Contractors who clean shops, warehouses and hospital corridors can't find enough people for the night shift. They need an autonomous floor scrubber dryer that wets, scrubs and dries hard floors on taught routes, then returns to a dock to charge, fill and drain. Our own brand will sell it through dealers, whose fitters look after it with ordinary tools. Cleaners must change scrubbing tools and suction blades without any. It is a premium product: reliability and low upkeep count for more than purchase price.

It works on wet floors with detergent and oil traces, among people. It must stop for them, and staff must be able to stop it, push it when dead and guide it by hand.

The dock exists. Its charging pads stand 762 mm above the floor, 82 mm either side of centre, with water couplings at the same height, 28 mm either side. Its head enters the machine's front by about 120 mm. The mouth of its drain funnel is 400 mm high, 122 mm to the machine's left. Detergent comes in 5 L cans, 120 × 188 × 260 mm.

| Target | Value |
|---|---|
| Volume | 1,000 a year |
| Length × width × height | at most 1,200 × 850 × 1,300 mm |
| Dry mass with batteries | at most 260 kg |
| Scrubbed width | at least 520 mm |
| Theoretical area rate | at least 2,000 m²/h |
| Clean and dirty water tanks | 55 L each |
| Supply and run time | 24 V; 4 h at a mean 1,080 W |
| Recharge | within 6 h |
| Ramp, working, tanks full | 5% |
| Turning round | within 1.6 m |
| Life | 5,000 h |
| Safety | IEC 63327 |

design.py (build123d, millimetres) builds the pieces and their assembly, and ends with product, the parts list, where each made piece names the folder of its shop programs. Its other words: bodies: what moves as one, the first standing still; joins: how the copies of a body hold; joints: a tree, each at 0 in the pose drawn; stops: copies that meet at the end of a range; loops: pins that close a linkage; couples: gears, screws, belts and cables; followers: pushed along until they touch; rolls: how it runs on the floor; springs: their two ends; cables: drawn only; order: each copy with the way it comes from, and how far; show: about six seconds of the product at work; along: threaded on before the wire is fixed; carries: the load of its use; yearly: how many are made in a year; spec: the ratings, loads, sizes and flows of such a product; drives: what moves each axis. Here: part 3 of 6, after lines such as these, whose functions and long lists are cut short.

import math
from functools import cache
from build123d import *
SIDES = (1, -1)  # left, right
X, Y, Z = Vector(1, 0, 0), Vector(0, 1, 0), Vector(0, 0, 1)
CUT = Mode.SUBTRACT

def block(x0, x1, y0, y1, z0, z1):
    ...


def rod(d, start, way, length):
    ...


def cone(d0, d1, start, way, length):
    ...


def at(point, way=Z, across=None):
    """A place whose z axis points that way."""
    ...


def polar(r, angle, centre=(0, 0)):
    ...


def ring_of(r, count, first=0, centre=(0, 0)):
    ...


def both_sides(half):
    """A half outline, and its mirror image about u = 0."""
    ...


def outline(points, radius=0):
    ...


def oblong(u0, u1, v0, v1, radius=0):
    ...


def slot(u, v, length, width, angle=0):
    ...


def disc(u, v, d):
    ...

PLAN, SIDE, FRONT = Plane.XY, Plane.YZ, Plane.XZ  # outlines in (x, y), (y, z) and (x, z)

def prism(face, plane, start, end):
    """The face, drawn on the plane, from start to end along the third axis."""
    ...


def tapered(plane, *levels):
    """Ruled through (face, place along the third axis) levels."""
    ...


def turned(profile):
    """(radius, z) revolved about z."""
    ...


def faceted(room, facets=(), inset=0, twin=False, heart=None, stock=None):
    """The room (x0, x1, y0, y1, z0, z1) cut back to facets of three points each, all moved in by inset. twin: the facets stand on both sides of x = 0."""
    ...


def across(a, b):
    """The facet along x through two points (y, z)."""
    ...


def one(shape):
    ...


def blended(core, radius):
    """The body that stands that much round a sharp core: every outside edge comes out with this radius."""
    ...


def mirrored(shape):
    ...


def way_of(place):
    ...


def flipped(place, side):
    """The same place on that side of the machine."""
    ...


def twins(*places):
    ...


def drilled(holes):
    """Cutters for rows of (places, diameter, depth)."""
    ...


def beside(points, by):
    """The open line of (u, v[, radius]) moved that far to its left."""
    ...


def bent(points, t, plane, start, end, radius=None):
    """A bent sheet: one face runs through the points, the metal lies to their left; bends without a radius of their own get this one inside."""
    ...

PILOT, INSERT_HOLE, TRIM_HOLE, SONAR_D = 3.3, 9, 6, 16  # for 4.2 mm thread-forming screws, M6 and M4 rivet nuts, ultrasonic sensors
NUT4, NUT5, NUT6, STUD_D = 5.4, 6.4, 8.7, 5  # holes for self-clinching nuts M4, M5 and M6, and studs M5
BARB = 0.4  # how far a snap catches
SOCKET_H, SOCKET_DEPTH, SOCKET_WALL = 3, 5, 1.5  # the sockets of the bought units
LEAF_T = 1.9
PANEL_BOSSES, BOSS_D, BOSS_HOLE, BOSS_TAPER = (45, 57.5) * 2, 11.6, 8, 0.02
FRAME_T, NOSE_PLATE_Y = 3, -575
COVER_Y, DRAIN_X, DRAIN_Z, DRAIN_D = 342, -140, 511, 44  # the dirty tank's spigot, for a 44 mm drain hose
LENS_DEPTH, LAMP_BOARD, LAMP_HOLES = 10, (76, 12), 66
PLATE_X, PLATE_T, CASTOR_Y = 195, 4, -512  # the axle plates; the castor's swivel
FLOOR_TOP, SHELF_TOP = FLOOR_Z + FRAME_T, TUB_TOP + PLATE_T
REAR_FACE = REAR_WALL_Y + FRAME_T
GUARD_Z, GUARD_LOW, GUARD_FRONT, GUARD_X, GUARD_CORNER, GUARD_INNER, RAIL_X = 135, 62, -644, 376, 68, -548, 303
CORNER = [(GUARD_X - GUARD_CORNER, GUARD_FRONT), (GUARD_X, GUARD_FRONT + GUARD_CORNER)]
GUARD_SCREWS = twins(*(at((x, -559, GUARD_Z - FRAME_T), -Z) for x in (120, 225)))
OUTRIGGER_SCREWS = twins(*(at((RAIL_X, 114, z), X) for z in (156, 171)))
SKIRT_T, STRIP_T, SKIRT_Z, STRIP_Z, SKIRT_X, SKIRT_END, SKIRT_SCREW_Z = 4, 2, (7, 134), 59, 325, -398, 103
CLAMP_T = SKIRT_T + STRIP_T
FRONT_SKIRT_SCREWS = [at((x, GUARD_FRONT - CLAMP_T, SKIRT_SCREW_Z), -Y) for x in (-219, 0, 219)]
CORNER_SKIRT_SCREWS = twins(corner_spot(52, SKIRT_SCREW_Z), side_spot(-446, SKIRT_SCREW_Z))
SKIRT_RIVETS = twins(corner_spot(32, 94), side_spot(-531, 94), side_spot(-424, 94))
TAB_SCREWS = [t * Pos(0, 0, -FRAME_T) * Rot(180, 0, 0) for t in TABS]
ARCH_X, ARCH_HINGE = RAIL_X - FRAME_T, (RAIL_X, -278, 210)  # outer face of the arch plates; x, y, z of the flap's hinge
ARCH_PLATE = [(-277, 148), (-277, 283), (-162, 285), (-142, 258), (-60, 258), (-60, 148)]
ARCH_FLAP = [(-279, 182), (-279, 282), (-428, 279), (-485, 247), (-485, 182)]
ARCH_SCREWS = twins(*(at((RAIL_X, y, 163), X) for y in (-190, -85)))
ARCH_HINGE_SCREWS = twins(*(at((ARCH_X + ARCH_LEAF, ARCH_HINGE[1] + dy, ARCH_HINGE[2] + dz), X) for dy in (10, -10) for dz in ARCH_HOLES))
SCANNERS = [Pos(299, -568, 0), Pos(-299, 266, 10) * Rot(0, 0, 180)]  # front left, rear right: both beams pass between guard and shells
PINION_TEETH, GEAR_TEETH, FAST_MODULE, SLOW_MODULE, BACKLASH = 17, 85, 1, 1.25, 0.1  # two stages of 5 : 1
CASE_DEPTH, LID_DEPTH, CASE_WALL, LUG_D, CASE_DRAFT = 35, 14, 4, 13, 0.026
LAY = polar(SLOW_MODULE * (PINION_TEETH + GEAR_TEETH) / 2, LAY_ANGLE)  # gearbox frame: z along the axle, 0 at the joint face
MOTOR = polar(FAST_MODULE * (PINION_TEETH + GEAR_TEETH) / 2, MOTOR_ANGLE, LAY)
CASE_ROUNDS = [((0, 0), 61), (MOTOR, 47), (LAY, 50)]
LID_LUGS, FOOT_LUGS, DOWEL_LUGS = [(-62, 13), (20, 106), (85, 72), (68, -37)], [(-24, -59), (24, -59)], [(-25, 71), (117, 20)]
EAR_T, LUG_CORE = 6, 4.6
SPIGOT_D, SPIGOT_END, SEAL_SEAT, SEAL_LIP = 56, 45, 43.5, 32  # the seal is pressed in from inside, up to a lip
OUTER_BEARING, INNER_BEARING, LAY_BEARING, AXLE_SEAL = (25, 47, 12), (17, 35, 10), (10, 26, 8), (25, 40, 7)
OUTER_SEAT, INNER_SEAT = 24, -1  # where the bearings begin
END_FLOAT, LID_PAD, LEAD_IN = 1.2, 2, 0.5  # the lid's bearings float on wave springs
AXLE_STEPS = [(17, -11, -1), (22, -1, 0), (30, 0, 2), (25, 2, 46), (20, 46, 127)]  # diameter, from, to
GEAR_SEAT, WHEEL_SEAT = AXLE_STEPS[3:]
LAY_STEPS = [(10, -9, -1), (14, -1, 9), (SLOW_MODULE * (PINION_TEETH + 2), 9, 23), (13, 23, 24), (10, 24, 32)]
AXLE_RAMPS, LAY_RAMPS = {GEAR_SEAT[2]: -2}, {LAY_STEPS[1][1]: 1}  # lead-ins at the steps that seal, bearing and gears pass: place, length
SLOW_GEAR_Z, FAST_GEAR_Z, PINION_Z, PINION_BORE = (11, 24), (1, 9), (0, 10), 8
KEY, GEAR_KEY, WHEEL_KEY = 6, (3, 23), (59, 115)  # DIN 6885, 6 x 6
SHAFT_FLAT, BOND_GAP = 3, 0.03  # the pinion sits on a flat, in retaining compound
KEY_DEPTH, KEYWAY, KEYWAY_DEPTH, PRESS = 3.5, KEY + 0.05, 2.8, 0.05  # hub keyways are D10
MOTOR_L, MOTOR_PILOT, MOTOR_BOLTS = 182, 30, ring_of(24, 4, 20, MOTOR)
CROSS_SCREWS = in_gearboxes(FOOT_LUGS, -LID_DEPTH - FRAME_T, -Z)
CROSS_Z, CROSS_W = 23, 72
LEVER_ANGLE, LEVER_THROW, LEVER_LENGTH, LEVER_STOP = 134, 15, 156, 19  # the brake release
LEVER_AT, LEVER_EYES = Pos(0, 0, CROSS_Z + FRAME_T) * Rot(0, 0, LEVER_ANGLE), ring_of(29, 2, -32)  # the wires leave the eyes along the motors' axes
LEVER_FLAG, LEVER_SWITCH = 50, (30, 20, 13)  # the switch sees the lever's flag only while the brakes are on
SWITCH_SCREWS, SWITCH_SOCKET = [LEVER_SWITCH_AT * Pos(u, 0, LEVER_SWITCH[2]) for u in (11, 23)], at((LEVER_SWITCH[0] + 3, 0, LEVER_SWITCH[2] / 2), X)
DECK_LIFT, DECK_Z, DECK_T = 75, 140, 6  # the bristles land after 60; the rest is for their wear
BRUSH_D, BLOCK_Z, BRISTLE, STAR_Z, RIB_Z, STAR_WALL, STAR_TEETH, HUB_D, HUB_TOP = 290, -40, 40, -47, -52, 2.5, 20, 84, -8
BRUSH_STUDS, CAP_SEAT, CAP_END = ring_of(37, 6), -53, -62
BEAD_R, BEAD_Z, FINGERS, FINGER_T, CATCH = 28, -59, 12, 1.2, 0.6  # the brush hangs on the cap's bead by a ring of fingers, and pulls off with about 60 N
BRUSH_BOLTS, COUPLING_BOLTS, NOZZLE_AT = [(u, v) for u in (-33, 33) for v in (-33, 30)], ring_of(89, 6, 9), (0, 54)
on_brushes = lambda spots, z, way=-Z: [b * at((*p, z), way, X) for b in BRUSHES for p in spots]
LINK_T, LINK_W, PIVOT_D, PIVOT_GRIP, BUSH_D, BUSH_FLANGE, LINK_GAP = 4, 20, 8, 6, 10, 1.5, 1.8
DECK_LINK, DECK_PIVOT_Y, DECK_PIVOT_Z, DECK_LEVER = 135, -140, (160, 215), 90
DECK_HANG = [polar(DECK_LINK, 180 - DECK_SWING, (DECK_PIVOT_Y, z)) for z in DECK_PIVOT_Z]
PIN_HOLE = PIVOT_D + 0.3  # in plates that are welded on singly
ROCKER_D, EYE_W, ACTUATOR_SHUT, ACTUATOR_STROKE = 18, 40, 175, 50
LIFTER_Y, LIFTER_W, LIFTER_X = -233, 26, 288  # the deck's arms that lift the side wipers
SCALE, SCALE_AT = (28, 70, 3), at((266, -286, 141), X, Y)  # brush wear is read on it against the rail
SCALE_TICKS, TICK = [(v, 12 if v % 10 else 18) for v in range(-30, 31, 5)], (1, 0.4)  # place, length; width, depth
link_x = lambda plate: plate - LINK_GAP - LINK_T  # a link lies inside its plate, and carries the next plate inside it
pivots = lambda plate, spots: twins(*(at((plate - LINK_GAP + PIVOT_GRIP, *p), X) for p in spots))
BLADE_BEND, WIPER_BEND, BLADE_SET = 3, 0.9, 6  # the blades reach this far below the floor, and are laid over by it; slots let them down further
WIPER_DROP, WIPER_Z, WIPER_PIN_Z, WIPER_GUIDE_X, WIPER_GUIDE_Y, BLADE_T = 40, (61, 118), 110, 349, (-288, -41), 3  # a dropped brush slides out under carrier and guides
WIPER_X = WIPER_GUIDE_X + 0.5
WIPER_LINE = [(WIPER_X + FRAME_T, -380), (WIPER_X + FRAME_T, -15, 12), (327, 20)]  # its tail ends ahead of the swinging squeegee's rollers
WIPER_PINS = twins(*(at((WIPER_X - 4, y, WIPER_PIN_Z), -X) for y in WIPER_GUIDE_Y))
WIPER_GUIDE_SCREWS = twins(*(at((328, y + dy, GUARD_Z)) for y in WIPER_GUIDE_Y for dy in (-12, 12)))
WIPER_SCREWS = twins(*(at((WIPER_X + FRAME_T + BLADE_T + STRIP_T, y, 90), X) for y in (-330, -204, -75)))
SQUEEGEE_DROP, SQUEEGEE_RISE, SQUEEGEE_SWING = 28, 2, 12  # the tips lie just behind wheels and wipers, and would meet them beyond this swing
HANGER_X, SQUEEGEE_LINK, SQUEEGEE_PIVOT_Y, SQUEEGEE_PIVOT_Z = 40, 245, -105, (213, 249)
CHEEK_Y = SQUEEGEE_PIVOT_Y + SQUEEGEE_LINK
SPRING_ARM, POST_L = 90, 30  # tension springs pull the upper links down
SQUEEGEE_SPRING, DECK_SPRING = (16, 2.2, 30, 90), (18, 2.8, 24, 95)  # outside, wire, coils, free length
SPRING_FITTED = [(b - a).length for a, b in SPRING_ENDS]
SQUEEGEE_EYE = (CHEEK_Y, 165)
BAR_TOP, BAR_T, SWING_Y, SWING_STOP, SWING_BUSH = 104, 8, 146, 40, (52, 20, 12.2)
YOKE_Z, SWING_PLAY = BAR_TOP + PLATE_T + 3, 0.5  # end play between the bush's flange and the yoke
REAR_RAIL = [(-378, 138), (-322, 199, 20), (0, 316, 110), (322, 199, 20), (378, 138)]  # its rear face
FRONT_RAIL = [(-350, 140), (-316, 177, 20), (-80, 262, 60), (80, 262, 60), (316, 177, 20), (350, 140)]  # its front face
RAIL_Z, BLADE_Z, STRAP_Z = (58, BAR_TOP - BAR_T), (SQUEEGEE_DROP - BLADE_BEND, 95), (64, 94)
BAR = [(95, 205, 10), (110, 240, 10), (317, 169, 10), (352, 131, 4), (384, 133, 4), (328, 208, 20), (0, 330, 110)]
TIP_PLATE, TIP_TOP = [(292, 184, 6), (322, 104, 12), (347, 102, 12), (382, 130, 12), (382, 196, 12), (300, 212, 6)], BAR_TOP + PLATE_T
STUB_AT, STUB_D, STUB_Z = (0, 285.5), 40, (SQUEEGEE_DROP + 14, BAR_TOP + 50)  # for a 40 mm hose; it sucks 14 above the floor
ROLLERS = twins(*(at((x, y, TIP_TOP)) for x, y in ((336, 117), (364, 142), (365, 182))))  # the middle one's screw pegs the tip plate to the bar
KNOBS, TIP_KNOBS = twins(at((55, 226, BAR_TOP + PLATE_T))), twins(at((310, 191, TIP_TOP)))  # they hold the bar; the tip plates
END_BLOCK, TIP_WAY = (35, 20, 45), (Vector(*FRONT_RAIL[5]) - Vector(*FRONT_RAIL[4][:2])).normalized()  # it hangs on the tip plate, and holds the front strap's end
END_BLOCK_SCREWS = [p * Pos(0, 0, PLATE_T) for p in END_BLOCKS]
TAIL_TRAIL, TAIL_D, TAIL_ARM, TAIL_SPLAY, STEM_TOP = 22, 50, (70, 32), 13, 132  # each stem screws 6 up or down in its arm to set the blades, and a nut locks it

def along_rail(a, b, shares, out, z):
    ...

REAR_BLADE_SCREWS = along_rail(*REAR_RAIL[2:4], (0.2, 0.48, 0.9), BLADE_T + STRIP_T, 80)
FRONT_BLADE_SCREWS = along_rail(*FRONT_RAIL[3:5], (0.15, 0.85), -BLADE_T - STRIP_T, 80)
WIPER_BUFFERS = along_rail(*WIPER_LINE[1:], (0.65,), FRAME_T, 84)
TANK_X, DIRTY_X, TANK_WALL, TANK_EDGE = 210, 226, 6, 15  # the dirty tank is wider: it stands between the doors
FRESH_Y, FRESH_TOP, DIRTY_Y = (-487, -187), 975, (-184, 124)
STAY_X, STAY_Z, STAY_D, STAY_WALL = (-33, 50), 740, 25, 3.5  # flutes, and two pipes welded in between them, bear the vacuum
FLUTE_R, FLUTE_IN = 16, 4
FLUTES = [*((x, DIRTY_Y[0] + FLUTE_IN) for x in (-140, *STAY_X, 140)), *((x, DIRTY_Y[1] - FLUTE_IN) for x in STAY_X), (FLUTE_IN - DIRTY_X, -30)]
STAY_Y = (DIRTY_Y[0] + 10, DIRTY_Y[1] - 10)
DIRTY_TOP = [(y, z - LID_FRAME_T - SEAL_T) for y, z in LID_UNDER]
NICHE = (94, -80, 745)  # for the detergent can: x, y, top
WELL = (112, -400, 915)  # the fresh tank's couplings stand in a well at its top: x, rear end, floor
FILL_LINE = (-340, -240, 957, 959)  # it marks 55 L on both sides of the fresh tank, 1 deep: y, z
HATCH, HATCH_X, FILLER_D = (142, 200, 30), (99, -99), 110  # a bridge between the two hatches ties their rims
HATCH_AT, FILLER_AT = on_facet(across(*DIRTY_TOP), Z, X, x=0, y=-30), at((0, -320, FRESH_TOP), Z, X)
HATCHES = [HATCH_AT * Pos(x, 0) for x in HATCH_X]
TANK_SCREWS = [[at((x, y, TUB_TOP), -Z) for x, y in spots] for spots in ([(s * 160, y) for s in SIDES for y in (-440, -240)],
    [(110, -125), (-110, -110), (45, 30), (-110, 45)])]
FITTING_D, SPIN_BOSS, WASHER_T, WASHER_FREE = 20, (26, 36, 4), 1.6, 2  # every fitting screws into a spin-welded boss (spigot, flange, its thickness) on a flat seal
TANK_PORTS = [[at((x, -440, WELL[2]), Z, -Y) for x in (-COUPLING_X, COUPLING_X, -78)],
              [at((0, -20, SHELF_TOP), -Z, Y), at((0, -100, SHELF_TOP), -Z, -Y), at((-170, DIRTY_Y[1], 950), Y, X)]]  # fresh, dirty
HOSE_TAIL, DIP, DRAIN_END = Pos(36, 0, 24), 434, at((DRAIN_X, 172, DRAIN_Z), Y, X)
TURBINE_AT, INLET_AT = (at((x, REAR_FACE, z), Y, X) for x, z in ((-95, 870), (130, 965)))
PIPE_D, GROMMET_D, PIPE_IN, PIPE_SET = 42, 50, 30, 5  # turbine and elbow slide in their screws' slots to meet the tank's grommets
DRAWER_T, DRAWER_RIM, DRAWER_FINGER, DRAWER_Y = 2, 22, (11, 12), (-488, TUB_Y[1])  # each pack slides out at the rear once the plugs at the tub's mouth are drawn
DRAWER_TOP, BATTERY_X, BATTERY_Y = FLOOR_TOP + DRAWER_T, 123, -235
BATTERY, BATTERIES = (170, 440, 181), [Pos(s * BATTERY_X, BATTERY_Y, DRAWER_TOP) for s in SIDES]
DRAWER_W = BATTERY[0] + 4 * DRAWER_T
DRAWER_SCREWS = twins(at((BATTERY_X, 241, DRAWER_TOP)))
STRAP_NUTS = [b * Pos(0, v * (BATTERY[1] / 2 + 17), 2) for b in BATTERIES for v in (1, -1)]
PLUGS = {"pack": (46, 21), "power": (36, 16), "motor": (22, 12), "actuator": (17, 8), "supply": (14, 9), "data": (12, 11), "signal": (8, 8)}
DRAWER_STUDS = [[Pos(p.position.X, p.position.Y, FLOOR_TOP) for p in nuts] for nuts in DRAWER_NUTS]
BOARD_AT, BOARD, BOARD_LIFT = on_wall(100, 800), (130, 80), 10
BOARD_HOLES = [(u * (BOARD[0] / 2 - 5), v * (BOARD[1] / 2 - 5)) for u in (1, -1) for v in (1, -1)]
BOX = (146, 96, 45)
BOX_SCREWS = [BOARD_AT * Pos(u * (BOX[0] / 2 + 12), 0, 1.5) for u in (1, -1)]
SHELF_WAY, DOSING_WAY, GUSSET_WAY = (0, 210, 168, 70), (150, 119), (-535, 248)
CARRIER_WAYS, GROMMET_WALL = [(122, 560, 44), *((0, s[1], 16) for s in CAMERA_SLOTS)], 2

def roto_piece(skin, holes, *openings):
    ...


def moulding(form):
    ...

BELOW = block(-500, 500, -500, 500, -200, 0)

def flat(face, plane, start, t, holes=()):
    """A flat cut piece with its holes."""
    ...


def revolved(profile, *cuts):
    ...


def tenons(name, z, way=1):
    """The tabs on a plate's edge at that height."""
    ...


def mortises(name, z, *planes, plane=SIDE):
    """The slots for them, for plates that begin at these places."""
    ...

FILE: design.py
def make_drawer():
    """One piece for both sides. Its rims end in fingers that enter the front bulkhead; one screw holds its rear end, where a tab is turned up to pull it by."""
    x, t, top, (front, rear), (high, long) = DRAWER_W / 2, DRAWER_T, DRAWER_RIM - DRAWER_T, (y - BATTERY_Y for y in DRAWER_Y), DRAWER_FINGER
    studs = [b.inverse() * p for b, row, skip in zip(BATTERIES, DRAWER_STUDS, (0, 2)) for p in row[skip:]]
    with BuildPart() as drawer:
        add(bent([(-x, top), (-x, -t), (x, -t), (x, top)], t, FRONT, front - long, rear - 8))
        add(bent([(rear - 10, -t), (rear, -t), (rear, 40)], t, SIDE, -50, 50))
        add(prism(slot(0, 23, 80, 20), FRONT, rear - 5, rear + 1), mode=CUT)
        add(block(-100, 100, front - long - 1, front, -t - 1, top - high), mode=CUT)
        add(drilled([([p * Pos(0, 0, t) for p in studs], STUD_D, 3), ([BATTERIES[0].inverse() * DRAWER_SCREWS[0]], 6.6, 3)]), mode=CUT)
    return drawer.part

def make_battery_strap():
    y, z = BATTERY[1] / 2 + 0.5, BATTERY[2] - 2
    with BuildPart() as strap:
        add(bent([(-y - 27, 2), (-y - 2, 2), (-y - 2, z + 2), (y + 2, z + 2), (y + 2, 2), (y + 27, 2)][::-1], 2, SIDE, -20, 20))
        add(drilled([([BATTERIES[0].inverse() * p for p in STRAP_NUTS[:2]], 6, 3)]), mode=CUT)
    return strap.part


def make_board_cover():
    (x, y, z), t = (BOX[0] / 2, BOX[1] / 2, BOX[2]), 1.5
    with BuildPart() as cover:
        add(bent([(x + 20, t), (x, t), (x, z), (-x, z), (-x, t), (-x - 20, t)], t, FRONT, -y + 2 * t + 1, y - 2 * t - 1))
        add(bent([(0, z), (-y - 1, z), (-y - 1, 2)], t, SIDE, -x + 2 * t + 1, x - 2 * t - 1))  # a roof; the cables leave below
        add(drilled([([BOARD_AT.inverse() * p for p in BOX_SCREWS], 5.5, 3)]), mode=CUT)
    return cover.part


# ---------------------------------------------------------------- guard, skirts and side wipers
def make_guard_front():
    t, (a, b), low = FRAME_T, CORNER, GUARD_Z - FRAME_T
    inner = beside([(0, GUARD_FRONT), a, b, (GUARD_X, GUARD_INNER)], 2 * t)
    drop = lambda length: bent([(2 * t + 2, GUARD_Z), (0, GUARD_Z), (0, GUARD_LOW)], t, SIDE, 4, length - 4)
    corner = drop(math.dist(a, b)).moved(Pos(*a) * Rot(0, 0, 45))
    with BuildPart() as guard:
        add(prism(outline(both_sides(inner[1:])), PLAN, low, GUARD_Z))
        add([drop(2 * a[0]).moved(Pos(-a[0], GUARD_FRONT)), corner, corner.mirror(Plane.YZ)])
        add([rod(90, SCANNERS[0].position, Z, 200)] + [rod(30, (s * 130, -609, 0), Z, 200) for s in SIDES], mode=CUT)
        add(drilled([(GUARD_SCREWS, 6.6, 4), (FRONT_SKIRT_SCREWS + CORNER_SKIRT_SCREWS[::2], NUT6, 10), (TAB_SCREWS[:2], 3.2, 4)]), mode=CUT)
    return guard.part


def make_left_rail():
    t = FRAME_T
    with BuildPart() as rail:
        add(bent([(GUARD_X, GUARD_LOW), (GUARD_X, GUARD_Z), (RAIL_X, GUARD_Z), (RAIL_X, 179)], t, FRONT, GUARD_INNER, 126))
        add(prism(outline([(345, -600), (345, -352), (RAIL_X + t, -312), (RAIL_X + t, -277), (200, -277), (200, -600)]), PLAN, 0, 200), mode=CUT)
        add(prism(outline([(GUARD_X - 2 * t, 28), (RAIL_X + 9, 126), (RAIL_X + 9, 200), (400, 200), (400, 28)]), PLAN, 0, 200), mode=CUT)
        add(prism(outline([(SKIRT_END + 2, 0), (SKIRT_END + 2, 114, 5), (-16, 114, 5), (7, 70), (40, 70), (40, 0)]), SIDE, GUARD_X - 5, 400), mode=CUT)
        add(drilled([(CORNER_SKIRT_SCREWS[1:2], NUT6, 10), (OUTRIGGER_SCREWS[:2], 6.6, 4), (WIPER_GUIDE_SCREWS[:4], 5.5, 4), (ARCH_SCREWS[:2], 5.5, 4),
                     ([flipped(TAB_SCREWS[2], -1)], 3.2, 4), ([at((345, -325, GUARD_Z))], 12, 4)]), mode=CUT)
    return rail.part


def make_right_rail():
    return mirrored(make_left_rail())


def make_front_skirt():
    return flat(oblong(-SKIRT_X, SKIRT_X, *SKIRT_Z, 2), FRONT, GUARD_FRONT - SKIRT_T, SKIRT_T, [(FRONT_SKIRT_SCREWS, 6.6, 8)])


def make_front_strip():
    return flat(oblong(-306, 306, STRIP_Z, SKIRT_Z[1], 3), FRONT, GUARD_FRONT - CLAMP_T, STRIP_T, [(FRONT_SKIRT_SCREWS, 6.6, 8)])


def corner_layer(start, out, t, z0, slot_length):
    """A sheet round the guard's corner, that far out from it."""
    line = [(CORNER[0][0] + start, CORNER[0][1] + start), (*CORNER[1], 5), (GUARD_X, SKIRT_END)]
    with BuildPart() as layer:
        add(bent(beside(line, -out - t), t, PLAN, z0, SKIRT_Z[1]))
        add([prism(slot(3.3 - slot_length / 2, 0, slot_length, 6.6), PLAN, -8, 1).moved(p)
             for p in CORNER_SKIRT_SCREWS[:2] if slot_length] or drilled([(CORNER_SKIRT_SCREWS[:2], 6.6, 8)]), mode=CUT)
        add(drilled([(SKIRT_RIVETS[:3], 4, 8)]), mode=CUT)
    return layer.part


def make_left_skirt():
    return corner_layer(3.5, 0, SKIRT_T, SKIRT_Z[0], 0)


def make_right_skirt():
    return mirrored(make_left_skirt())


def make_left_corner_strip():
    return corner_layer(7, SKIRT_T, STRIP_T, STRIP_Z, 28)


def make_right_corner_strip():
    return mirrored(make_left_corner_strip())


def make_arch_plate():
    return flat(outline(ARCH_PLATE, 3), SIDE, ARCH_X - FRAME_T, FRAME_T, [(ARCH_SCREWS[:2], NUT5, 7), (ARCH_HINGE_SCREWS[:2], NUT4, 6)])


def make_arch_flap():
    return flat(outline(ARCH_FLAP, 3), SIDE, ARCH_X - FRAME_T, FRAME_T, [(ARCH_HINGE_SCREWS[2:4], NUT4, 6)])


def make_wiper_guide():
    top, low = GUARD_Z - FRAME_T, WIPER_PIN_Z - WIPER_DROP
    with BuildPart() as guide:
        add(bent([(WIPER_GUIDE_X, low - 9), (WIPER_GUIDE_X, top), (318, top)], FRAME_T, FRONT, -21, 21))
        add(prism(slot(0, (low + WIPER_PIN_Z + 2) / 2, WIPER_DROP + 2 + PIVOT_D + 0.2, PIVOT_D + 0.2, 90), SIDE, 340, 360), mode=CUT)
        add(drilled([([Pos(0, -WIPER_GUIDE_Y[0]) * p for p in WIPER_GUIDE_SCREWS[:2]], NUT5, 7)]), mode=CUT)
    return guide.part


def wiper_layer(out, t, z0, z1, holes, cuts=()):
    with BuildPart() as layer:
        add(bent(beside(WIPER_LINE, -out), t, PLAN, z0, z1))
        add([*drilled(holes), *cuts], mode=CUT)
    return layer.part


def make_left_wiper_carrier():
    return wiper_layer(0, FRAME_T, *WIPER_Z, [(WIPER_SCREWS[:3], NUT5, 9), (WIPER_PINS[:2] + WIPER_BUFFERS[:1], STUD_D, 9)])


def blade_slots(screws):
    return [prism(slot(BLADE_SET / 2, 0, BLADE_SET + 5.5, 5.5), PLAN, -9, 0).moved(at(p.position, way_of(p), Z)) for p in screws]


def make_left_wiper_blade():
    return wiper_layer(BLADE_T, BLADE_T, WIPER_DROP - WIPER_BEND, WIPER_Z[1], [], blade_slots(WIPER_SCREWS[:3]))


def make_left_wiper_strip():
    return wiper_layer(BLADE_T + STRIP_T, STRIP_T, *WIPER_Z, [(WIPER_SCREWS[:3], 5.5, 9)])


def make_right_wiper_carrier():
    return mirrored(make_left_wiper_carrier())


def make_right_wiper_blade():
    return mirrored(make_left_wiper_blade())


def make_right_wiper_strip():
    return mirrored(make_left_wiper_strip())


def make_wiper_finger():
    top = DECK_Z + DECK_T + 2
    with BuildPart() as finger:
        add(bent([(WIPER_X, 72), (WIPER_X, 102), (295, 102), (295, top), (268, top)], 2, FRONT, -LIFTER_W / 2, LIFTER_W / 2))
    return finger.part


# ---------------------------------------------------------------- drive: die-cast gearbox, two spur stages
def round_hull(rounds, by):
    """The outline that a band takes round the circles."""
    corners = []
    for (a, ra), (b, rb) in zip(rounds, [*rounds[1:], rounds[0]]):
        heading = math.degrees(math.atan2(b[1] - a[1], b[0] - a[0]) - math.acos((ra - rb) / math.dist(a, b)))
        corners.append((heading, polar(ra + by, heading, a), polar(rb + by, heading, b)))
    edges = []
    for (before, _, start), (heading, a, b), (centre, r) in zip([corners[-1], *corners], corners, rounds):
        edges += [Edge.make_three_point_arc(start, polar(r + by, before + (heading - before) % 360 / 2, centre), a), Edge.make_line(a, b)]
    return Face(Wire(edges))


def gearbox_half(depth, bosses, seats, mouths, stock):
    """A drafted tray from the joint face to depth, with lugs, bearing bosses and cored seats; their mouths are cast with a lead-in, and stock is left in them for boring."""
    way, lean, floor = Z * math.copysign(1, depth), abs(depth) * CASE_DRAFT, depth - math.copysign(CASE_WALL, depth)
    lugs = [cone(LUG_D, LUG_D - 2 * lean, (*p, 0), way, abs(depth)) for p in LID_LUGS + FOOT_LUGS] + [cone(LUG_D - 2, LUG_D - 2.4, (*p, 0), way, EAR_T)
        for p in DOWEL_LUGS]
    outside = tapered(PLAN, (round_hull(CASE_ROUNDS, 0), 0), (round_hull(CASE_ROUNDS, -lean), depth)).fuse(*lugs)
    # The lugs are cored from both ends
    pins = lambda z, sense: [cone(LUG_CORE, LUG_CORE - lean / 2, (*p, z), way * sense, abs(depth) / 2 - 1) for p in LID_LUGS + FOOT_LUGS if stock]
    inside = tapered(PLAN, (round_hull(CASE_ROUNDS, -CASE_WALL), -way.Z), (round_hull(CASE_ROUNDS, -CASE_WALL - lean), floor))
    inside = inside.cut(*(cone(d, d + 0.8, (*p, z), way, abs(floor - z) + 1) for p, d, z in bosses))
    cores = [cone(d - stock, d - stock - abs(z1 - z0) * CASE_DRAFT, (*p, z0), way, abs(z1 - z0)) if stock else rod(d, (*p, z0), way, abs(z1 - z0)) for p, d, z0,
             z1 in seats]
    mouths = [cone(d + 4 * LEAD_IN, d - 2 * LEAD_IN, (*p, z), way, 3 * LEAD_IN) for p, d, z in mouths]
    return outside.cut(*pins(depth, -1)) if stock else outside, Compound(inside.fuse(*cores, *mouths, *pins(0, 1)).solids())


CASE_SEATS = [((0, 0), OUTER_BEARING[1], 20, OUTER_SEAT + OUTER_BEARING[2]), ((0, 0), AXLE_SEAL[1], 30, SEAL_SEAT),
              (LAY, LAY_BEARING[1], 20, OUTER_SEAT + LAY_BEARING[2])]
LID_SEATS = [((0, 0), INNER_BEARING[1], 0.5, INNER_SEAT - INNER_BEARING[2] - END_FLOAT), (LAY, LAY_BEARING[1], 0.5, INNER_SEAT - LAY_BEARING[2] - END_FLOAT),
             (MOTOR, MOTOR_PILOT, 0.5, -LID_DEPTH - 1)]


def case_form(stock=0):
    mouths = [(p, d, z - LEAD_IN) for (p, d, _, _), z in zip(CASE_SEATS, (OUTER_SEAT, CASE_SEATS[0][3], OUTER_SEAT))]
    outside, inside = gearbox_half(CASE_DEPTH, [((0, 0), SPIGOT_D - 1, OUTER_SEAT), (LAY, 34, OUTER_SEAT)], CASE_SEATS, mouths, stock)
    spigot = cone(SPIGOT_D, SPIGOT_D - 0.4, (0, 0, CASE_DEPTH - 1), Z, SPIGOT_END - CASE_DEPTH + 1)
    return outside.fuse(spigot), inside.fuse(cone(18, 17.8, (*LAY, 25), Z, 7.8), cone(SEAL_LIP + 0.2, SEAL_LIP, (0, 0, SEAL_SEAT - 1), Z, 4)), BELOW


def gearbox_lid_form(stock=0):
    mouths = [(p, d, INNER_SEAT + LEAD_IN) for p, d, _, _ in LID_SEATS[:2]]
    outside, inside = gearbox_half(-LID_DEPTH, [((0, 0), 43, INNER_SEAT), (LAY, 34, INNER_SEAT)], LID_SEATS, mouths, stock)
    pad, pilot = cone(42, 38, (0, 0, 1 - LID_DEPTH), -Z, LID_PAD + 1), cone(MOTOR_PILOT + 4 * LEAD_IN, MOTOR_PILOT - 2 * LEAD_IN, (*MOTOR, -LID_DEPTH - LEAD_IN), Z, 3 * LEAD_IN)
    return outside.fuse(pad).cut(pilot), inside.fuse(cone(27, 26.8, (0, 0, -5), -Z, 8), cone(18, 17.8, (*LAY, -5), -Z, 6)), BELOW.moved(Pos(0, 0, 200))


def case_holes():
    return [([at((*p, 0), -Z) for p in LID_LUGS + FOOT_LUGS], 6, CASE_DEPTH + 1), ([at((*p, 0), -Z) for p in DOWEL_LUGS], 4, EAR_T + 0.5)]


def gearbox_lid_holes():
    return [([at((*p, 0)) for p in spots], d, depth) for spots, d, depth in ((LID_LUGS + FOOT_LUGS, 6.6, LID_DEPTH + 1), (DOWEL_LUGS, 4.1, EAR_T + 0.5),
        (MOTOR_BOLTS, 5.5, LID_DEPTH + 1))]


def make_gear_case():
    with BuildPart() as case:
        add(moulding(case_form()))
        add(drilled(case_holes()), mode=CUT)
    return case.part


def make_gear_lid():
    with BuildPart() as lid:
        add(moulding(gearbox_lid_form()))
        add(drilled(gearbox_lid_holes()), mode=CUT)
    return lid.part


def spur(module, teeth):
    """Involute teeth, 20 degrees; one is centred on +x."""
    pitch = module * teeth / 2
    base, tip, root = pitch * math.cos(math.radians(20)), pitch + module, pitch - 1.25 * module
    involute = lambda r: math.tan(a := math.acos(min(base / r, 1))) - a
    half = lambda r: math.degrees((math.pi * module - 2 * BACKLASH) / (4 * pitch) + involute(pitch) - involute(r))
    start, edges = max(base, root), []
    radii = (start, (start + tip) / 2, tip)
    for k in range(teeth):
        mid, step = 360 * k / teeth, 360 / teeth
        up, down = ([polar(r, mid + s * half(r)) for r in radii] for s in (-1, 1))
        floor = [down[0], polar(root, mid + half(start)), polar(root, mid + step - half(start)), polar(start, mid + step - half(start))]
        edges += [Edge.make_three_point_arc(*up), Edge.make_line(up[2], down[2]), Edge.make_three_point_arc(*down[::-1]),
                  *(Edge.make_line(a, b) for a, b in zip(floor, floor[1:]) if math.dist(a, b) > 1e-6)]
    return Face(Wire(edges))


def stepped(steps, ramps, lead=LEAD_IN):
    """The profile of a stepped shaft with a lead-in at each end, and a ramp at the steps named."""
    rim = [p for d, z0, z1 in steps for p in ((d / 2, z0), (d / 2, z1))]
    for z, length in ramps.items():
        r = max(r for r, w in rim if w == z)
        rim[rim.index((r, z)):rim.index((r, z)) + 1] = sorted([(r - lead, z), (r, z + length)], key=lambda p: p[1])
    (r0, z0), (r1, z1) = rim[0], rim[-1]
    return [(0, z0), (r0 - lead, z0), (r0, z0 + lead), *rim[1:-1], (r1, z1 - lead), (r1 - lead, z1), (0, z1)]


def countersinks(bore, z0, z1):
    return [cone(bore + 2 * LEAD_IN, bore - 2 * LEAD_IN, (0, 0, z), way, 2 * LEAD_IN) for z, way in ((z0, Z), (z1, -Z))]


def key_seat(r, span):
    return prism(slot(0, sum(span) / 2, span[1] - span[0], KEY, 90), SIDE, r - KEY_DEPTH, r - KEY_DEPTH + KEY)


def keyway(bore, z0, z1):
    return [rod(bore, (0, 0, z0), Z, z1 - z0), block(0, bore / 2 + KEYWAY_DEPTH, -KEYWAY / 2, KEYWAY / 2, z0, z1)]


AXLE_TAP, AXLE_DRILL = 20, 26


def make_axle():
    end = AXLE_STEPS[-1][2]
    return revolved(stepped(AXLE_STEPS, AXLE_RAMPS), key_seat(GEAR_SEAT[0] / 2, GEAR_KEY), key_seat(WHEEL_SEAT[0] / 2, WHEEL_KEY), rod(8, (0, 0, end), -Z, AXLE_TAP),
                    rod(6.8, (0, 0, end), -Z, AXLE_DRILL))


def make_layshaft():
    d, z0, z1 = LAY_STEPS[2]
    with BuildPart() as shaft:
        add(turned(stepped([*LAY_STEPS[:2], (16, z0, z1), *LAY_STEPS[3:]], LAY_RAMPS)))
        add(prism(spur(SLOW_MODULE, PINION_TEETH), PLAN, z0, z1))
    return shaft.part


SLOW_HUB, KEYED_HUB, HUB_START = 32, 38, GEAR_SEAT[1]


def make_output_gear():
    z0, z1 = SLOW_GEAR_Z
    with BuildPart() as gear:
        add(prism(spur(SLOW_MODULE, GEAR_TEETH), PLAN, z0, z1 - 1.5))
        add([rod(SLOW_HUB, (0, 0, z0), Z, z1 - z0), rod(KEYED_HUB, (0, 0, HUB_START), Z, z0 - HUB_START)])
        add([*keyway(GEAR_SEAT[0] + 0.02, HUB_START, z1), *countersinks(GEAR_SEAT[0] + 0.02, HUB_START, z1)], mode=CUT)
    return gear.part


def make_lay_gear():
    bore = LAY_STEPS[1][0] - PRESS
    with BuildPart() as gear:
        add(prism(spur(FAST_MODULE, GEAR_TEETH) - disc(0, 0, bore), PLAN, *FAST_GEAR_Z))
        add(countersinks(bore, *FAST_GEAR_Z), mode=CUT)
    return gear.part


def d_shape(by=0):
    """The motor's shaft with its flat, grown by that much."""
    return (disc(0, 0, PINION_BORE + 2 * by) - oblong(SHAFT_FLAT + by, 9, -9, 9)).face()


def make_motor_pinion():
    return flat(spur(FAST_MODULE, PINION_TEETH) - d_shape(BOND_GAP), PLAN, PINION_Z[0], PINION_Z[1] - PINION_Z[0])


def make_cross_member():
    x = PLATE_X - CASE_DEPTH - LID_DEPTH
    with BuildPart() as member:
        add(bent([(-x, 52), (-x, CROSS_Z), (x, CROSS_Z), (x, 52)], FRAME_T, FRONT, -CROSS_W / 2, CROSS_W / 2))
        add(drilled([(CROSS_SCREWS, 6.6, 4), ([LEVER_AT], 6, 4), ([LEVER_AT * Pos(-LEVER_STOP, 0)], STUD_D, 4), (SWITCH_SCREWS, 4, 17)]), mode=CUT)
    return member.part


def arc_slot(r, width, start, end, centre=(0, 0)):
    at_ = lambda radius, angle: polar(radius, angle, centre)
    tip = lambda angle, way: polar(width / 2, angle + 90 * way, at_(r, angle))
    inner, outer, mid = r - width / 2, r + width / 2, (start + end) / 2
    arcs = [(at_(outer, start), at_(outer, mid), at_(outer, end)), (at_(outer, end), tip(end, 1), at_(inner, end)),
            (at_(inner, end), at_(inner, mid), at_(inner, start)), (at_(inner, start), tip(start, -1), at_(outer, start))]
    return Face(Wire([Edge.make_three_point_arc(*a) for a in arcs]))


def make_brake_lever():
    flag = oblong(0, LEVER_FLAG, -6, 6, 2).moved(Rot(0, 0, -LEVER_ANGLE))
    shape = disc(0, 0, CROSS_W - 2) + oblong(0, LEVER_LENGTH - 3, -9, 9, 3) + flag - disc(0, 0, PIVOT_D + 0.2) - arc_slot(LEVER_STOP, STUD_D + 0.2, 180 - LEVER_THROW, 180)
    return flat(shape.face(), PLAN, 0, FRAME_T, [([at((*p, FRAME_T)) for p in LEVER_EYES], 4, 4)])


# ---------------------------------------------------------------- brush deck and its lift
def make_deck_plate():
    a, b, (x, y, _) = LIFTER_Y - LIFTER_W / 2 - 4, LIFTER_Y + LIFTER_W / 2 + 4, SCALE_AT.position
    shape = [(-228, -425), (188, -425), (188, y - 20), (x, y - 20), (x, a), (LIFTER_X, a), (LIFTER_X, b), (188, b), (188, -176), (-228, -176), (-228, b),
             (-LIFTER_X, b), (-LIFTER_X, a), (-228, a)]
    with BuildPart() as plate:
        add(prism(outline(shape, 6), PLAN, DECK_Z, DECK_Z + DECK_T))
        add(drilled([(on_brushes([(0, 0)], 0), 40.3, 7), (on_brushes(BRUSH_BOLTS, 0), 6.6, 7), (on_brushes([NOZZLE_AT], 0), 10, 7)]), mode=CUT)
        add(mortises("Deck post", DECK_Z, DECK_POST_X, -DECK_POST_X - LINK_T), mode=CUT)
    return plate.part


def tick_ends(v, length):
    return [(SCALE[0] / 2 - 3 - u, v) for u in (0, length)]


def scale_blank():
    return flat(oblong(-SCALE[0] / 2, SCALE[0] / 2, -SCALE[1] / 2, SCALE[1] / 2, 2), PLAN, 0, SCALE[2])


def make_wear_scale():
    with BuildPart() as strip:
        add(scale_blank())
        with BuildSketch(Plane.XY.offset(SCALE[2])):
            for v, length in SCALE_TICKS:
                add(slot(tick_ends(v, length)[0][0] - length / 2, v, length + TICK[0], TICK[0]))
        extrude(amount=-TICK[1], mode=CUT)
    return strip.part


DECK_POST_X = link_x(link_x(PLATE_X))


def make_deck_post():
    y, top = DECK_HANG[1]
    shape = outline([(y - 16, DECK_Z + DECK_T), (y + 30, DECK_Z + DECK_T), (y + 12, top + 12, 8), (y - 12, top + 12, 8)]) + tenons("Deck post", DECK_Z + DECK_T, -1)
    return flat(shape.face(), SIDE, DECK_POST_X, LINK_T, [(pivots(link_x(PLATE_X), DECK_HANG)[:2], 6, 12)])


def link(length):
    """Tapped at its pivot and for a spring's post, bushed at its free end."""
    return flat(slot(length / 2, 0, length + LINK_W, LINK_W) - [disc(u, 0, 6) for u in (0, SPRING_ARM)] - disc(length, 0, BUSH_D), PLAN, 0, LINK_T)


def make_deck_link():
    return link(DECK_LINK)


def make_squeegee_link():
    return link(SQUEEGEE_LINK)


def tube(d, wall, length):
    with BuildPart() as piece:
        with BuildSketch():
            Circle(d / 2)
            Circle(d / 2 - wall, mode=CUT)
        extrude(amount=length)
    return piece.part


ROCKER_L, ROCKER_TAP = 2 * link_x(PLATE_X), 9


def make_rocker_shaft():
    with BuildPart() as shaft:
        add(rod(ROCKER_D, (0, 0, 0), Z, ROCKER_L))
        add([rod(d, (0, 0, z), way, ROCKER_TAP + more) for z, way in ((0, Z), (ROCKER_L, -Z)) for d, more in ((6, 2), (5, 4))], mode=CUT)
    return shaft.part


def make_rocker_lever():
    return flat(round_hull([((0, 0), 16), ((DECK_LEVER, 0), 11)], 0) - disc(0, 0, ROCKER_D + 0.2) - disc(DECK_LEVER, 0, PIN_HOLE), PLAN, 0, PLATE_T)


HUB_Z = STAR_Z + STAR_WALL
HUB = [(10.01, HUB_Z), (HUB_D / 2 - 0.5, HUB_Z), (HUB_D / 2, HUB_Z + 0.5), (HUB_D / 2, HUB_Z + 18), (17, HUB_Z + 18), (17, HUB_TOP - 0.5), (16.5, HUB_TOP),
       (10.01, HUB_TOP)]
BRUSH_CAP = [(4.5, CAP_END), (BEAD_R - 1.5, CAP_END), (BEAD_R, BEAD_Z - 0.4), (BEAD_R, BEAD_Z), (BEAD_R - CATCH - 0.1, BEAD_Z + 0.6), (BEAD_R - CATCH - 0.1, HUB_Z),
             (4.5, HUB_Z)]  # it stays on the hub; its bead leads in at 30 degrees and holds at 50
CAP_HOLES, CAP_BORE, STUD_DEPTH = ring_of(15, 3, 30), 15.5, 12


def make_brush_hub():
    return revolved(HUB, keyway(20, HUB_Z, HUB_TOP)[1], *(rod(6, (*p, HUB_Z), Z, STUD_DEPTH) for p in BRUSH_STUDS))


def make_brush_cap():
    return revolved(BRUSH_CAP, rod(CAP_BORE, (0, 0, CAP_SEAT), -Z, 10), *(rod(7, (*p, HUB_Z), -Z, 20) for p in CAP_HOLES))


# ---------------------------------------------------------------- squeegee
CHEEK_X = link_x(link_x(HANGER_X))


def make_yoke_cheek():
    y, top = CHEEK_Y, SQUEEGEE_PIVOT_Z[1] + 12
    holes = [(pivots(link_x(HANGER_X), [(y, z) for z in SQUEEGEE_PIVOT_Z])[:2], 6, 12), ([at((CHEEK_X + LINK_T, *SQUEEGEE_EYE), X)], PIN_HOLE, 5)]
    shape = outline([(y - 16, YOKE_Z + PLATE_T), (y + 50, YOKE_Z + PLATE_T), (y + 14, top, 10), (y - 16, top, 10)]) + tenons("Yoke cheek", YOKE_Z + PLATE_T, -1)
    return flat(shape.face(), SIDE, CHEEK_X, LINK_T, holes)


def make_yoke_base():
    with BuildPart() as base:
        add(prism(oblong(-39, 39, SWING_Y - 27, SWING_Y + 52, 6) - disc(0, SWING_Y, 10) - disc(0, SWING_Y + SWING_STOP, 6), PLAN, YOKE_Z, YOKE_Z + PLATE_T))
        add(mortises("Yoke cheek", YOKE_Z, CHEEK_X, -CHEEK_X - LINK_T), mode=CUT)
    return base.part


def make_swing_arm():
    shape = outline(both_sides([(24, SWING_Y - 26, 20), (36, 196, 15), (104, 212, 10), (104, 234, 10), (70, 243, 10)]))
    stop = arc_slot(SWING_STOP, 10.2, 90 - SQUEEGEE_SWING, 90 + SQUEEGEE_SWING, (0, SWING_Y))
    forks = [slot(p.position.X, p.position.Y + 15, 37, 7, 90) for p in KNOBS]  # open to the rear: a bar that snags slips out of them with its knobs
    return flat((shape - disc(0, SWING_Y, SWING_BUSH[1]) - stop - forks).face(), PLAN, BAR_TOP, PLATE_T, [(twins(at((92, 223, BAR_TOP + PLATE_T))), 7, 5)])


def swing_bush_profile():
    flange, sleeve, bore, top = SWING_BUSH[0] / 2, SWING_BUSH[1] / 2 + 0.04, SWING_BUSH[2] / 2, YOKE_Z - SWING_PLAY - BAR_TOP
    return [(bore, 0), (sleeve - 0.4, 0), (sleeve, 0.4), (sleeve, PLATE_T), (flange, PLATE_T), (flange, top), (bore, top)]


def make_swing_bush():
    return revolved(swing_bush_profile())


def make_squeegee_bar():
    holes = [([at((*STUB_AT, BAR_TOP))], STUB_D + 0.2, 9), (KNOBS + TIP_KNOBS, 6, 14), (ROLLERS[1::3], 6.6, 14)]
    return flat(outline(both_sides(BAR)), PLAN, BAR_TOP - BAR_T, BAR_T, holes)


def make_tip_plate():
    """The same either way up."""
    return flat(outline(TIP_PLATE), PLAN, BAR_TOP, PLATE_T, [(ROLLERS[:3], 6, 5), (TIP_KNOBS[:1] + END_BLOCK_SCREWS[:1], 6.6, 5)])


END_BLOCK_TAP = 14


def make_end_block():
    with BuildPart() as piece:
        Box(*END_BLOCK, align=(Align.CENTER, Align.CENTER, Align.MAX))
        add([rod(6, (0, 0, 0), -Z, END_BLOCK_TAP + 2), rod(5, (0, 0, 0), -Z, END_BLOCK_TAP + 4)], mode=CUT)
    return piece.part


def make_castor_arm():
    return flat(slot(0, -TAIL_ARM[0] / 2, sum(TAIL_ARM), TAIL_ARM[1], 90) - disc(0, 0, 10), PLAN, BAR_TOP, BAR_T)


def make_channel_roof():
    """It closes the rails from below, so that all the air runs along the floor between the blades."""
    return flat(outline([*FRONT_RAIL, *REAR_RAIL[::-1]]) - disc(*STUB_AT, STUB_D + 0.2), PLAN, RAIL_Z[0] - FRAME_T, FRAME_T)


def squeegee_layer(line, left, t, span, holes, cuts=()):
    with BuildPart() as layer:
        add(bent(beside(line, left), t, PLAN, *span))
        add([*drilled(holes), *cuts], mode=CUT)
    return layer.part


def make_rear_rail():
    return squeegee_layer(REAR_RAIL, -FRAME_T, FRAME_T, RAIL_Z, [(REAR_BLADE_SCREWS, NUT5, 9)])


def make_rear_blade():
    return squeegee_layer(REAR_RAIL, 0, BLADE_T, BLADE_Z, [], blade_slots(REAR_BLADE_SCREWS))


def make_rear_strap():
    return squeegee_layer(REAR_RAIL, BLADE_T, STRIP_T, STRAP_Z, [(REAR_BLADE_SCREWS, 5.5, 9)])


def make_front_rail():
    return squeegee_layer(FRONT_RAIL, 0, FRAME_T, RAIL_Z, [(FRONT_BLADE_SCREWS, NUT5, 9)])


def make_front_blade():
    notches = [block(-9, 9, -3, 3, -6, 6).moved(p) for p in along_rail(*FRONT_RAIL[3:5], (0.2, 0.5, 0.8), -1, BLADE_Z[0])]  # they let the water in
    return squeegee_layer(FRONT_RAIL, -BLADE_T, BLADE_T, BLADE_Z, [], notches + blade_slots(FRONT_BLADE_SCREWS))


def make_front_strap():
    return squeegee_layer(FRONT_RAIL, -BLADE_T - STRIP_T, STRIP_T, STRAP_Z, [(FRONT_BLADE_SCREWS, 5.5, 9)])


def make_squeegee_spring():
    return tube(*SQUEEGEE_SPRING[:2], SPRING_FITTED[0])


def make_deck_spring():
    return tube(*DECK_SPRING[:2], SPRING_FITTED[1])


def make_hose_stub():
    return tube(STUB_D, 2, STUB_Z[1] - STUB_Z[0])


ROLLER_H, ROLLER_DISH = 10.6, (27, 1)
ROLLER = [(PIVOT_D / 2 + 0.1, 0), (17, 0), (18, 1), (18, ROLLER_H - 1), (17, ROLLER_H), (PIVOT_D / 2 + 0.1, ROLLER_H)]


def make_tip_roller():
    return revolved(ROLLER, rod(ROLLER_DISH[0], (0, 0, 0), Z, ROLLER_DISH[1]))


# ---------------------------------------------------------------- tanks
def tank_skin(core):
    return blended(core, TANK_EDGE), blended(core, TANK_EDGE - TANK_WALL)

@cache
def fresh_skin():
    well = blended(block(8 - WELL[0], WELL[0] - 8, -600, WELL[1] - 8, WELL[2] + 8, 1100), TANK_EDGE + 8)
    return tank_skin(one(faceted((-TANK_X, TANK_X, *FRESH_Y, SHELF_TOP, FRESH_TOP), (), TANK_EDGE).cut(well)))


@cache
def dirty_skin():
    niche = blended(block(NICHE[0] + 8, 300, NICHE[1] + 8, 300, 400, NICHE[2] - 8), TANK_EDGE + 8)
    sill = ((DIRTY_X - 22, 0, SHELF_TOP), (DIRTY_X - 22, 100, SHELF_TOP), (DIRTY_X, 0, SHELF_TOP + 22))  # it clears the shell under the door
    body = faceted((-DIRTY_X, DIRTY_X, *DIRTY_Y, SHELF_TOP, 1100), [across(*DIRTY_TOP), sill], TANK_EDGE, twin=True)
    outside, room = tank_skin(one(body.cut(niche, *(rod(2 * (FLUTE_R + TANK_EDGE), (*p, 400), Z, 800) for p in FLUTES))))
    r, root = DRAIN_D / 2, DIRTY_Y[1] - DRAIN_END.position.Y - TANK_WALL
    spigot = turned([(0, 0), (r, 0, TANK_WALL + 3), (r, root), (0, root)])
    bore = turned([(0, -TANK_WALL), (r - TANK_WALL, -TANK_WALL, 4), (r - TANK_WALL, root, 7), (r + 1.5, root), (r + 1.5, root - 12), (0, root - 12)])
    return outside.fuse(spigot.moved(DRAIN_END)), room.fuse(bore.moved(DRAIN_END))


def tank_holes(k):
    dirty = [([p * Pos(0, 0, DIRTY_Y[1] - REAR_FACE) for p in (TURBINE_AT, INLET_AT)], GROMMET_D, 10), ([DRAIN_END], DRAIN_D - 2 * TANK_WALL - 2, 10),
             ([at((x, y, STAY_Z), way) for x in STAY_X for y, way in zip(STAY_Y, (-Y, Y))], STAY_D, 20)]
    return [(TANK_SCREWS[k], INSERT_HOLE, 12), (TANK_PORTS[k], SPIN_BOSS[0], 10), *dirty * k]


def hatch(by=0):
    return oblong(-HATCH[0] / 2 - by, HATCH[0] / 2 + by, -HATCH[1] / 2 - by, HATCH[1] / 2 + by, HATCH[2] + by)


def make_fresh_tank():
    return roto_piece(fresh_skin(), [*tank_holes(0), ([FILLER_AT], FILLER_D, 10)], *(block(s * TANK_X - 1, s * TANK_X + 1, *FILL_LINE) for s in SIDES))


def make_dirty_tank():
    return roto_piece(dirty_skin(), tank_holes(1), *(prism(hatch(), PLAN, -10, 2).moved(p) for p in HATCHES))


def make_tank_stay():
    return tube(STAY_D, STAY_WALL, STAY_Y[1] - STAY_Y[0])


# ---------------------------------------------------------------- boards
def make_lamp_board():
    return flat(oblong(-LAMP_BOARD[0] / 2, LAMP_BOARD[0] / 2, -LAMP_BOARD[1] / 2, LAMP_BOARD[1] / 2), PLAN, 0, 1.6,
                [([at((u * LAMP_HOLES / 2, 0, 1.6)) for u in (1, -1)], 2.7, 2)])


def make_power_board():
    return flat(oblong(-BOARD[0] / 2, BOARD[0] / 2, -BOARD[1] / 2, BOARD[1] / 2), PLAN, 0, 1.6, [([at((*p, 1.6)) for p in BOARD_HOLES], 3.2, 2)])


# ---------------------------------------------------------------- bought parts, to their catalogue sizes
def unit(*solids, less=()):
    with BuildPart() as part:
        add(list(solids))
        if less:
            add(list(less), mode=CUT)
    return part.part


def hexagon(across_flats, z0, z1):
    return prism(outline(ring_of(across_flats / math.sqrt(3), 6)), PLAN, z0, z1)


def ring(outer, inner, z0, z1):
    return turned([(inner / 2, z0), (outer / 2, z0), (outer / 2, z1), (inner / 2, z1)])


def barb(d, wall, length=3):
    """The catch of a snap-in part, behind a wall that thick."""
    return cone(d + 2 * BARB, d - 0.2, (0, 0, -wall - 0.1), -Z, length)


def with_sockets(part, sockets):
    """sockets: (kind, place of its floor). Each kind has a mouth of its own size, with one corner keyed, or a rib in the round one for signals."""
    shrouds, mouths = [], []
    for kind, place in sockets:
        (u, v), w = (side / 2 for side in PLUGS[kind]), SOCKET_WALL
        round_ = kind == "signal"
        outside = disc(0, 0, 2 * (u + w)) if round_ else oblong(-u - w, u + w, -v - w, v + w, w)
        mouth = disc(0, 0, 2 * u) - oblong(u - 1, u + 1, -0.8, 0.8) if round_ else outline([(-u, -v), (u, -v), (u, v - 2.5), (u - 2.5, v), (-u, v)])
        shrouds.append(prism(outside, PLAN, -SOCKET_H - 4, SOCKET_DEPTH).moved(place))
        mouths.append(prism(mouth.face(), PLAN, 0, SOCKET_DEPTH).moved(place))
    return unit(part, *shrouds, less=mouths)


SOCKET, SHOULDER_THREAD = {3: 2.5, 4: 3, 5: 4, 6: 5, 8: 6, 10: 8}, {8: 11, 12: 16}


@cache
def make_cap_screw(d, length):  # ISO 4762
    head = {3: 5.5, 4: 7, 5: 8.5, 6: 10, 8: 13}[d]
    return unit(turned([(0, -length), (d / 2, -length), (d / 2, 0), (head / 2, 0), (head / 2, d), (0, d)]), less=[hexagon(SOCKET[d], d / 2, d)])


@cache
def make_button_screw(d, length):  # ISO 7380
    head, high, key = {4: (7.6, 2.2, 2.5), 5: (9.5, 2.75, 3), 6: (10.5, 3.3, 4), 8: (14, 4.4, 5)}[d]
    return unit(turned([(0, -length), (d / 2, -length), (d / 2, 0), (head / 2, 0), (head / 2, high / 5), (head / 3, high, d / 3), (0, high)]),
                less=[hexagon(key, high / 3, high)])


@cache
def make_tapping_screw(d, length):  # ISO 7049
    head, high = {2.2: (4, 1.6), 2.9: (5.6, 2.4), 4.2: (8, 3.1)}[d]
    return unit(turned([(0, -length), (d / 2, -length), (d / 2, 0), (head / 2, 0), (head / 2, high, high * 0.7), (0, high)]),
                less=[block(-d / 2, d / 2, -d / 8, d / 8, high / 2, high), block(-d / 8, d / 8, -d / 2, d / 2, high / 2, high)])


def knurled(d, z0, z1, count):
    return prism(outline([polar(d / 2 - 0.6 * (k % 2), 180 * k / count) for k in range(2 * count)]), PLAN, z0, z1)


def make_thumb_screw():  # DIN 653, M5 x 10
    return unit(knurled(20, 0, 4, 24), rod(5, (0, 0, 0), -Z, 10))


def make_hinge_screw():  # countersunk, M4 x 12
    return unit(turned([(0, -12), (2, -12), (2, -LEAF_T), (4, 0), (0, 0)]), less=[hexagon(2.5, -1.5, 0)])


@cache
def make_shoulder_screw(d, grip, low=False):  # head and thread as ISO 7379
    head, high, m, thread = {8: (13, 3 if low else 5.5, 6, SHOULDER_THREAD[8]), 12: (18, 8, 10, SHOULDER_THREAD[12])}[d]
    return unit(turned([(0, -grip - thread), (m / 2, -grip - thread), (m / 2, -grip), (d / 2, -grip), (d / 2, 0), (head / 2, 0), (head / 2, high), (0, high)]),
                less=[hexagon(d / 2, high / 2, high)])


@cache
def make_lock_nut(d):  # ISO 7040
    flats, body, high = {5: (8, 4.7, 6.2), 6: (10, 5.2, 7), 8: (13, 6.8, 9.2), 10: (16, 8.4, 11.4)}[d]
    return unit(hexagon(flats, 0, body), cone(0.94 * flats, 0.8 * flats, (0, 0, body), Z, high - body), less=[rod(d, (0, 0, 0), Z, high)])


def make_clinch_nut(d):
    shank, body, high = {4: (NUT4, 7.9, 2), 5: (NUT5, 8.7, 2), 6: (NUT6, 11, 4)}[d]
    return unit(ring(body, d, 0, high), ring(shank, d, -0.9, 0))


def make_ring(outer, inner, high):
    return unit(ring(outer, inner, 0, high))


def make_pin(d, length):
    return unit(rod(d, (0, 0, 0), Z, length))


def make_dowel(d, length):  # ISO 2338
    return revolved(stepped([(d, 0, length)], {}, 0.3))


def make_bearing_ring(size, outer):
    bore, d, width = size
    race = (d - bore) * 0.16
    races = lambda play: [ring(d, bore + 2 * race + play, 0, width), ring(d, bore + race + play, width / 4 + play / 2, 3 * width / 4 - play / 2)]
    return unit(*races(0.1)) if outer else unit(ring(d, bore, 0, width), less=races(0))


def make_key(r, span):
    return unit(key_seat(r, span))


def make_pivot_bush():  # polymer flanged bush 8 x 10
    r = (PIVOT_D + 0.08) / 2
    return unit(turned([(r, -LINK_T), (BUSH_D / 2 - 0.4, -LINK_T), (BUSH_D / 2, 0.8 - LINK_T), (BUSH_D / 2, 0), (r, 0)]), ring(15, PIVOT_D + 0.08, 0, BUSH_FLANGE))


def make_rivet_nut():
    return unit(rod(INSERT_HOLE, (0, 0, 0), -Z, 16), less=[rod(6, (0, 0, 0), -Z, 14)])


def make_trim_nut():
    return unit(ring(TRIM_HOLE, 4, -11, 0))


def make_wiper_pin():
    return unit(ring(PIVOT_D, 5.2, -4, 0), ring(13, 5.2, 0, 1))


def make_hinge_nut():
    return unit(ring(TRIM_HOLE, 4, -11, 0), less=[cone(5.4, 4, (0, 0, 0), -Z, 0.7)])


def make_cable_grommet(bore):
    return unit(ring(1.02 * (bore + 2 * GROMMET_WALL), bore, -PLATE_T - 0.5, 0), ring(bore + 2 * GROMMET_WALL + 5, bore, 0, 1.5))


def make_edge_trim():
    band = lambda by, z0, z1: prism((slot(0, 0, *(v + by for v in SHELF_WAY[2:])) - slot(0, 0, *(v - 4 for v in SHELF_WAY[2:]))).face(), PLAN, z0, z1)
    return unit(band(0.6, -PLATE_T - 0.5, 0), band(5, 0, 1.5))


def make_panel_insert():
    return unit(cone(BOSS_HOLE, BOSS_HOLE - 8 * BOSS_TAPER, (0, 0, 0), -Z, 8), less=[rod(6, (0, 0, 0), -Z, 8)])


def make_skirt_rivet():
    return unit(rod(9, (0, 0, 0), Z, 0.8), rod(4, (0, 0, 0), -Z, CLAMP_T), barb(4, STRIP_T))


def make_standoff():
    return unit(hexagon(5.5, 0, BOARD_LIFT), rod(3, (0, 0, 0), -Z, 5), less=[rod(3, (0, 0, BOARD_LIFT), -Z, 7)])
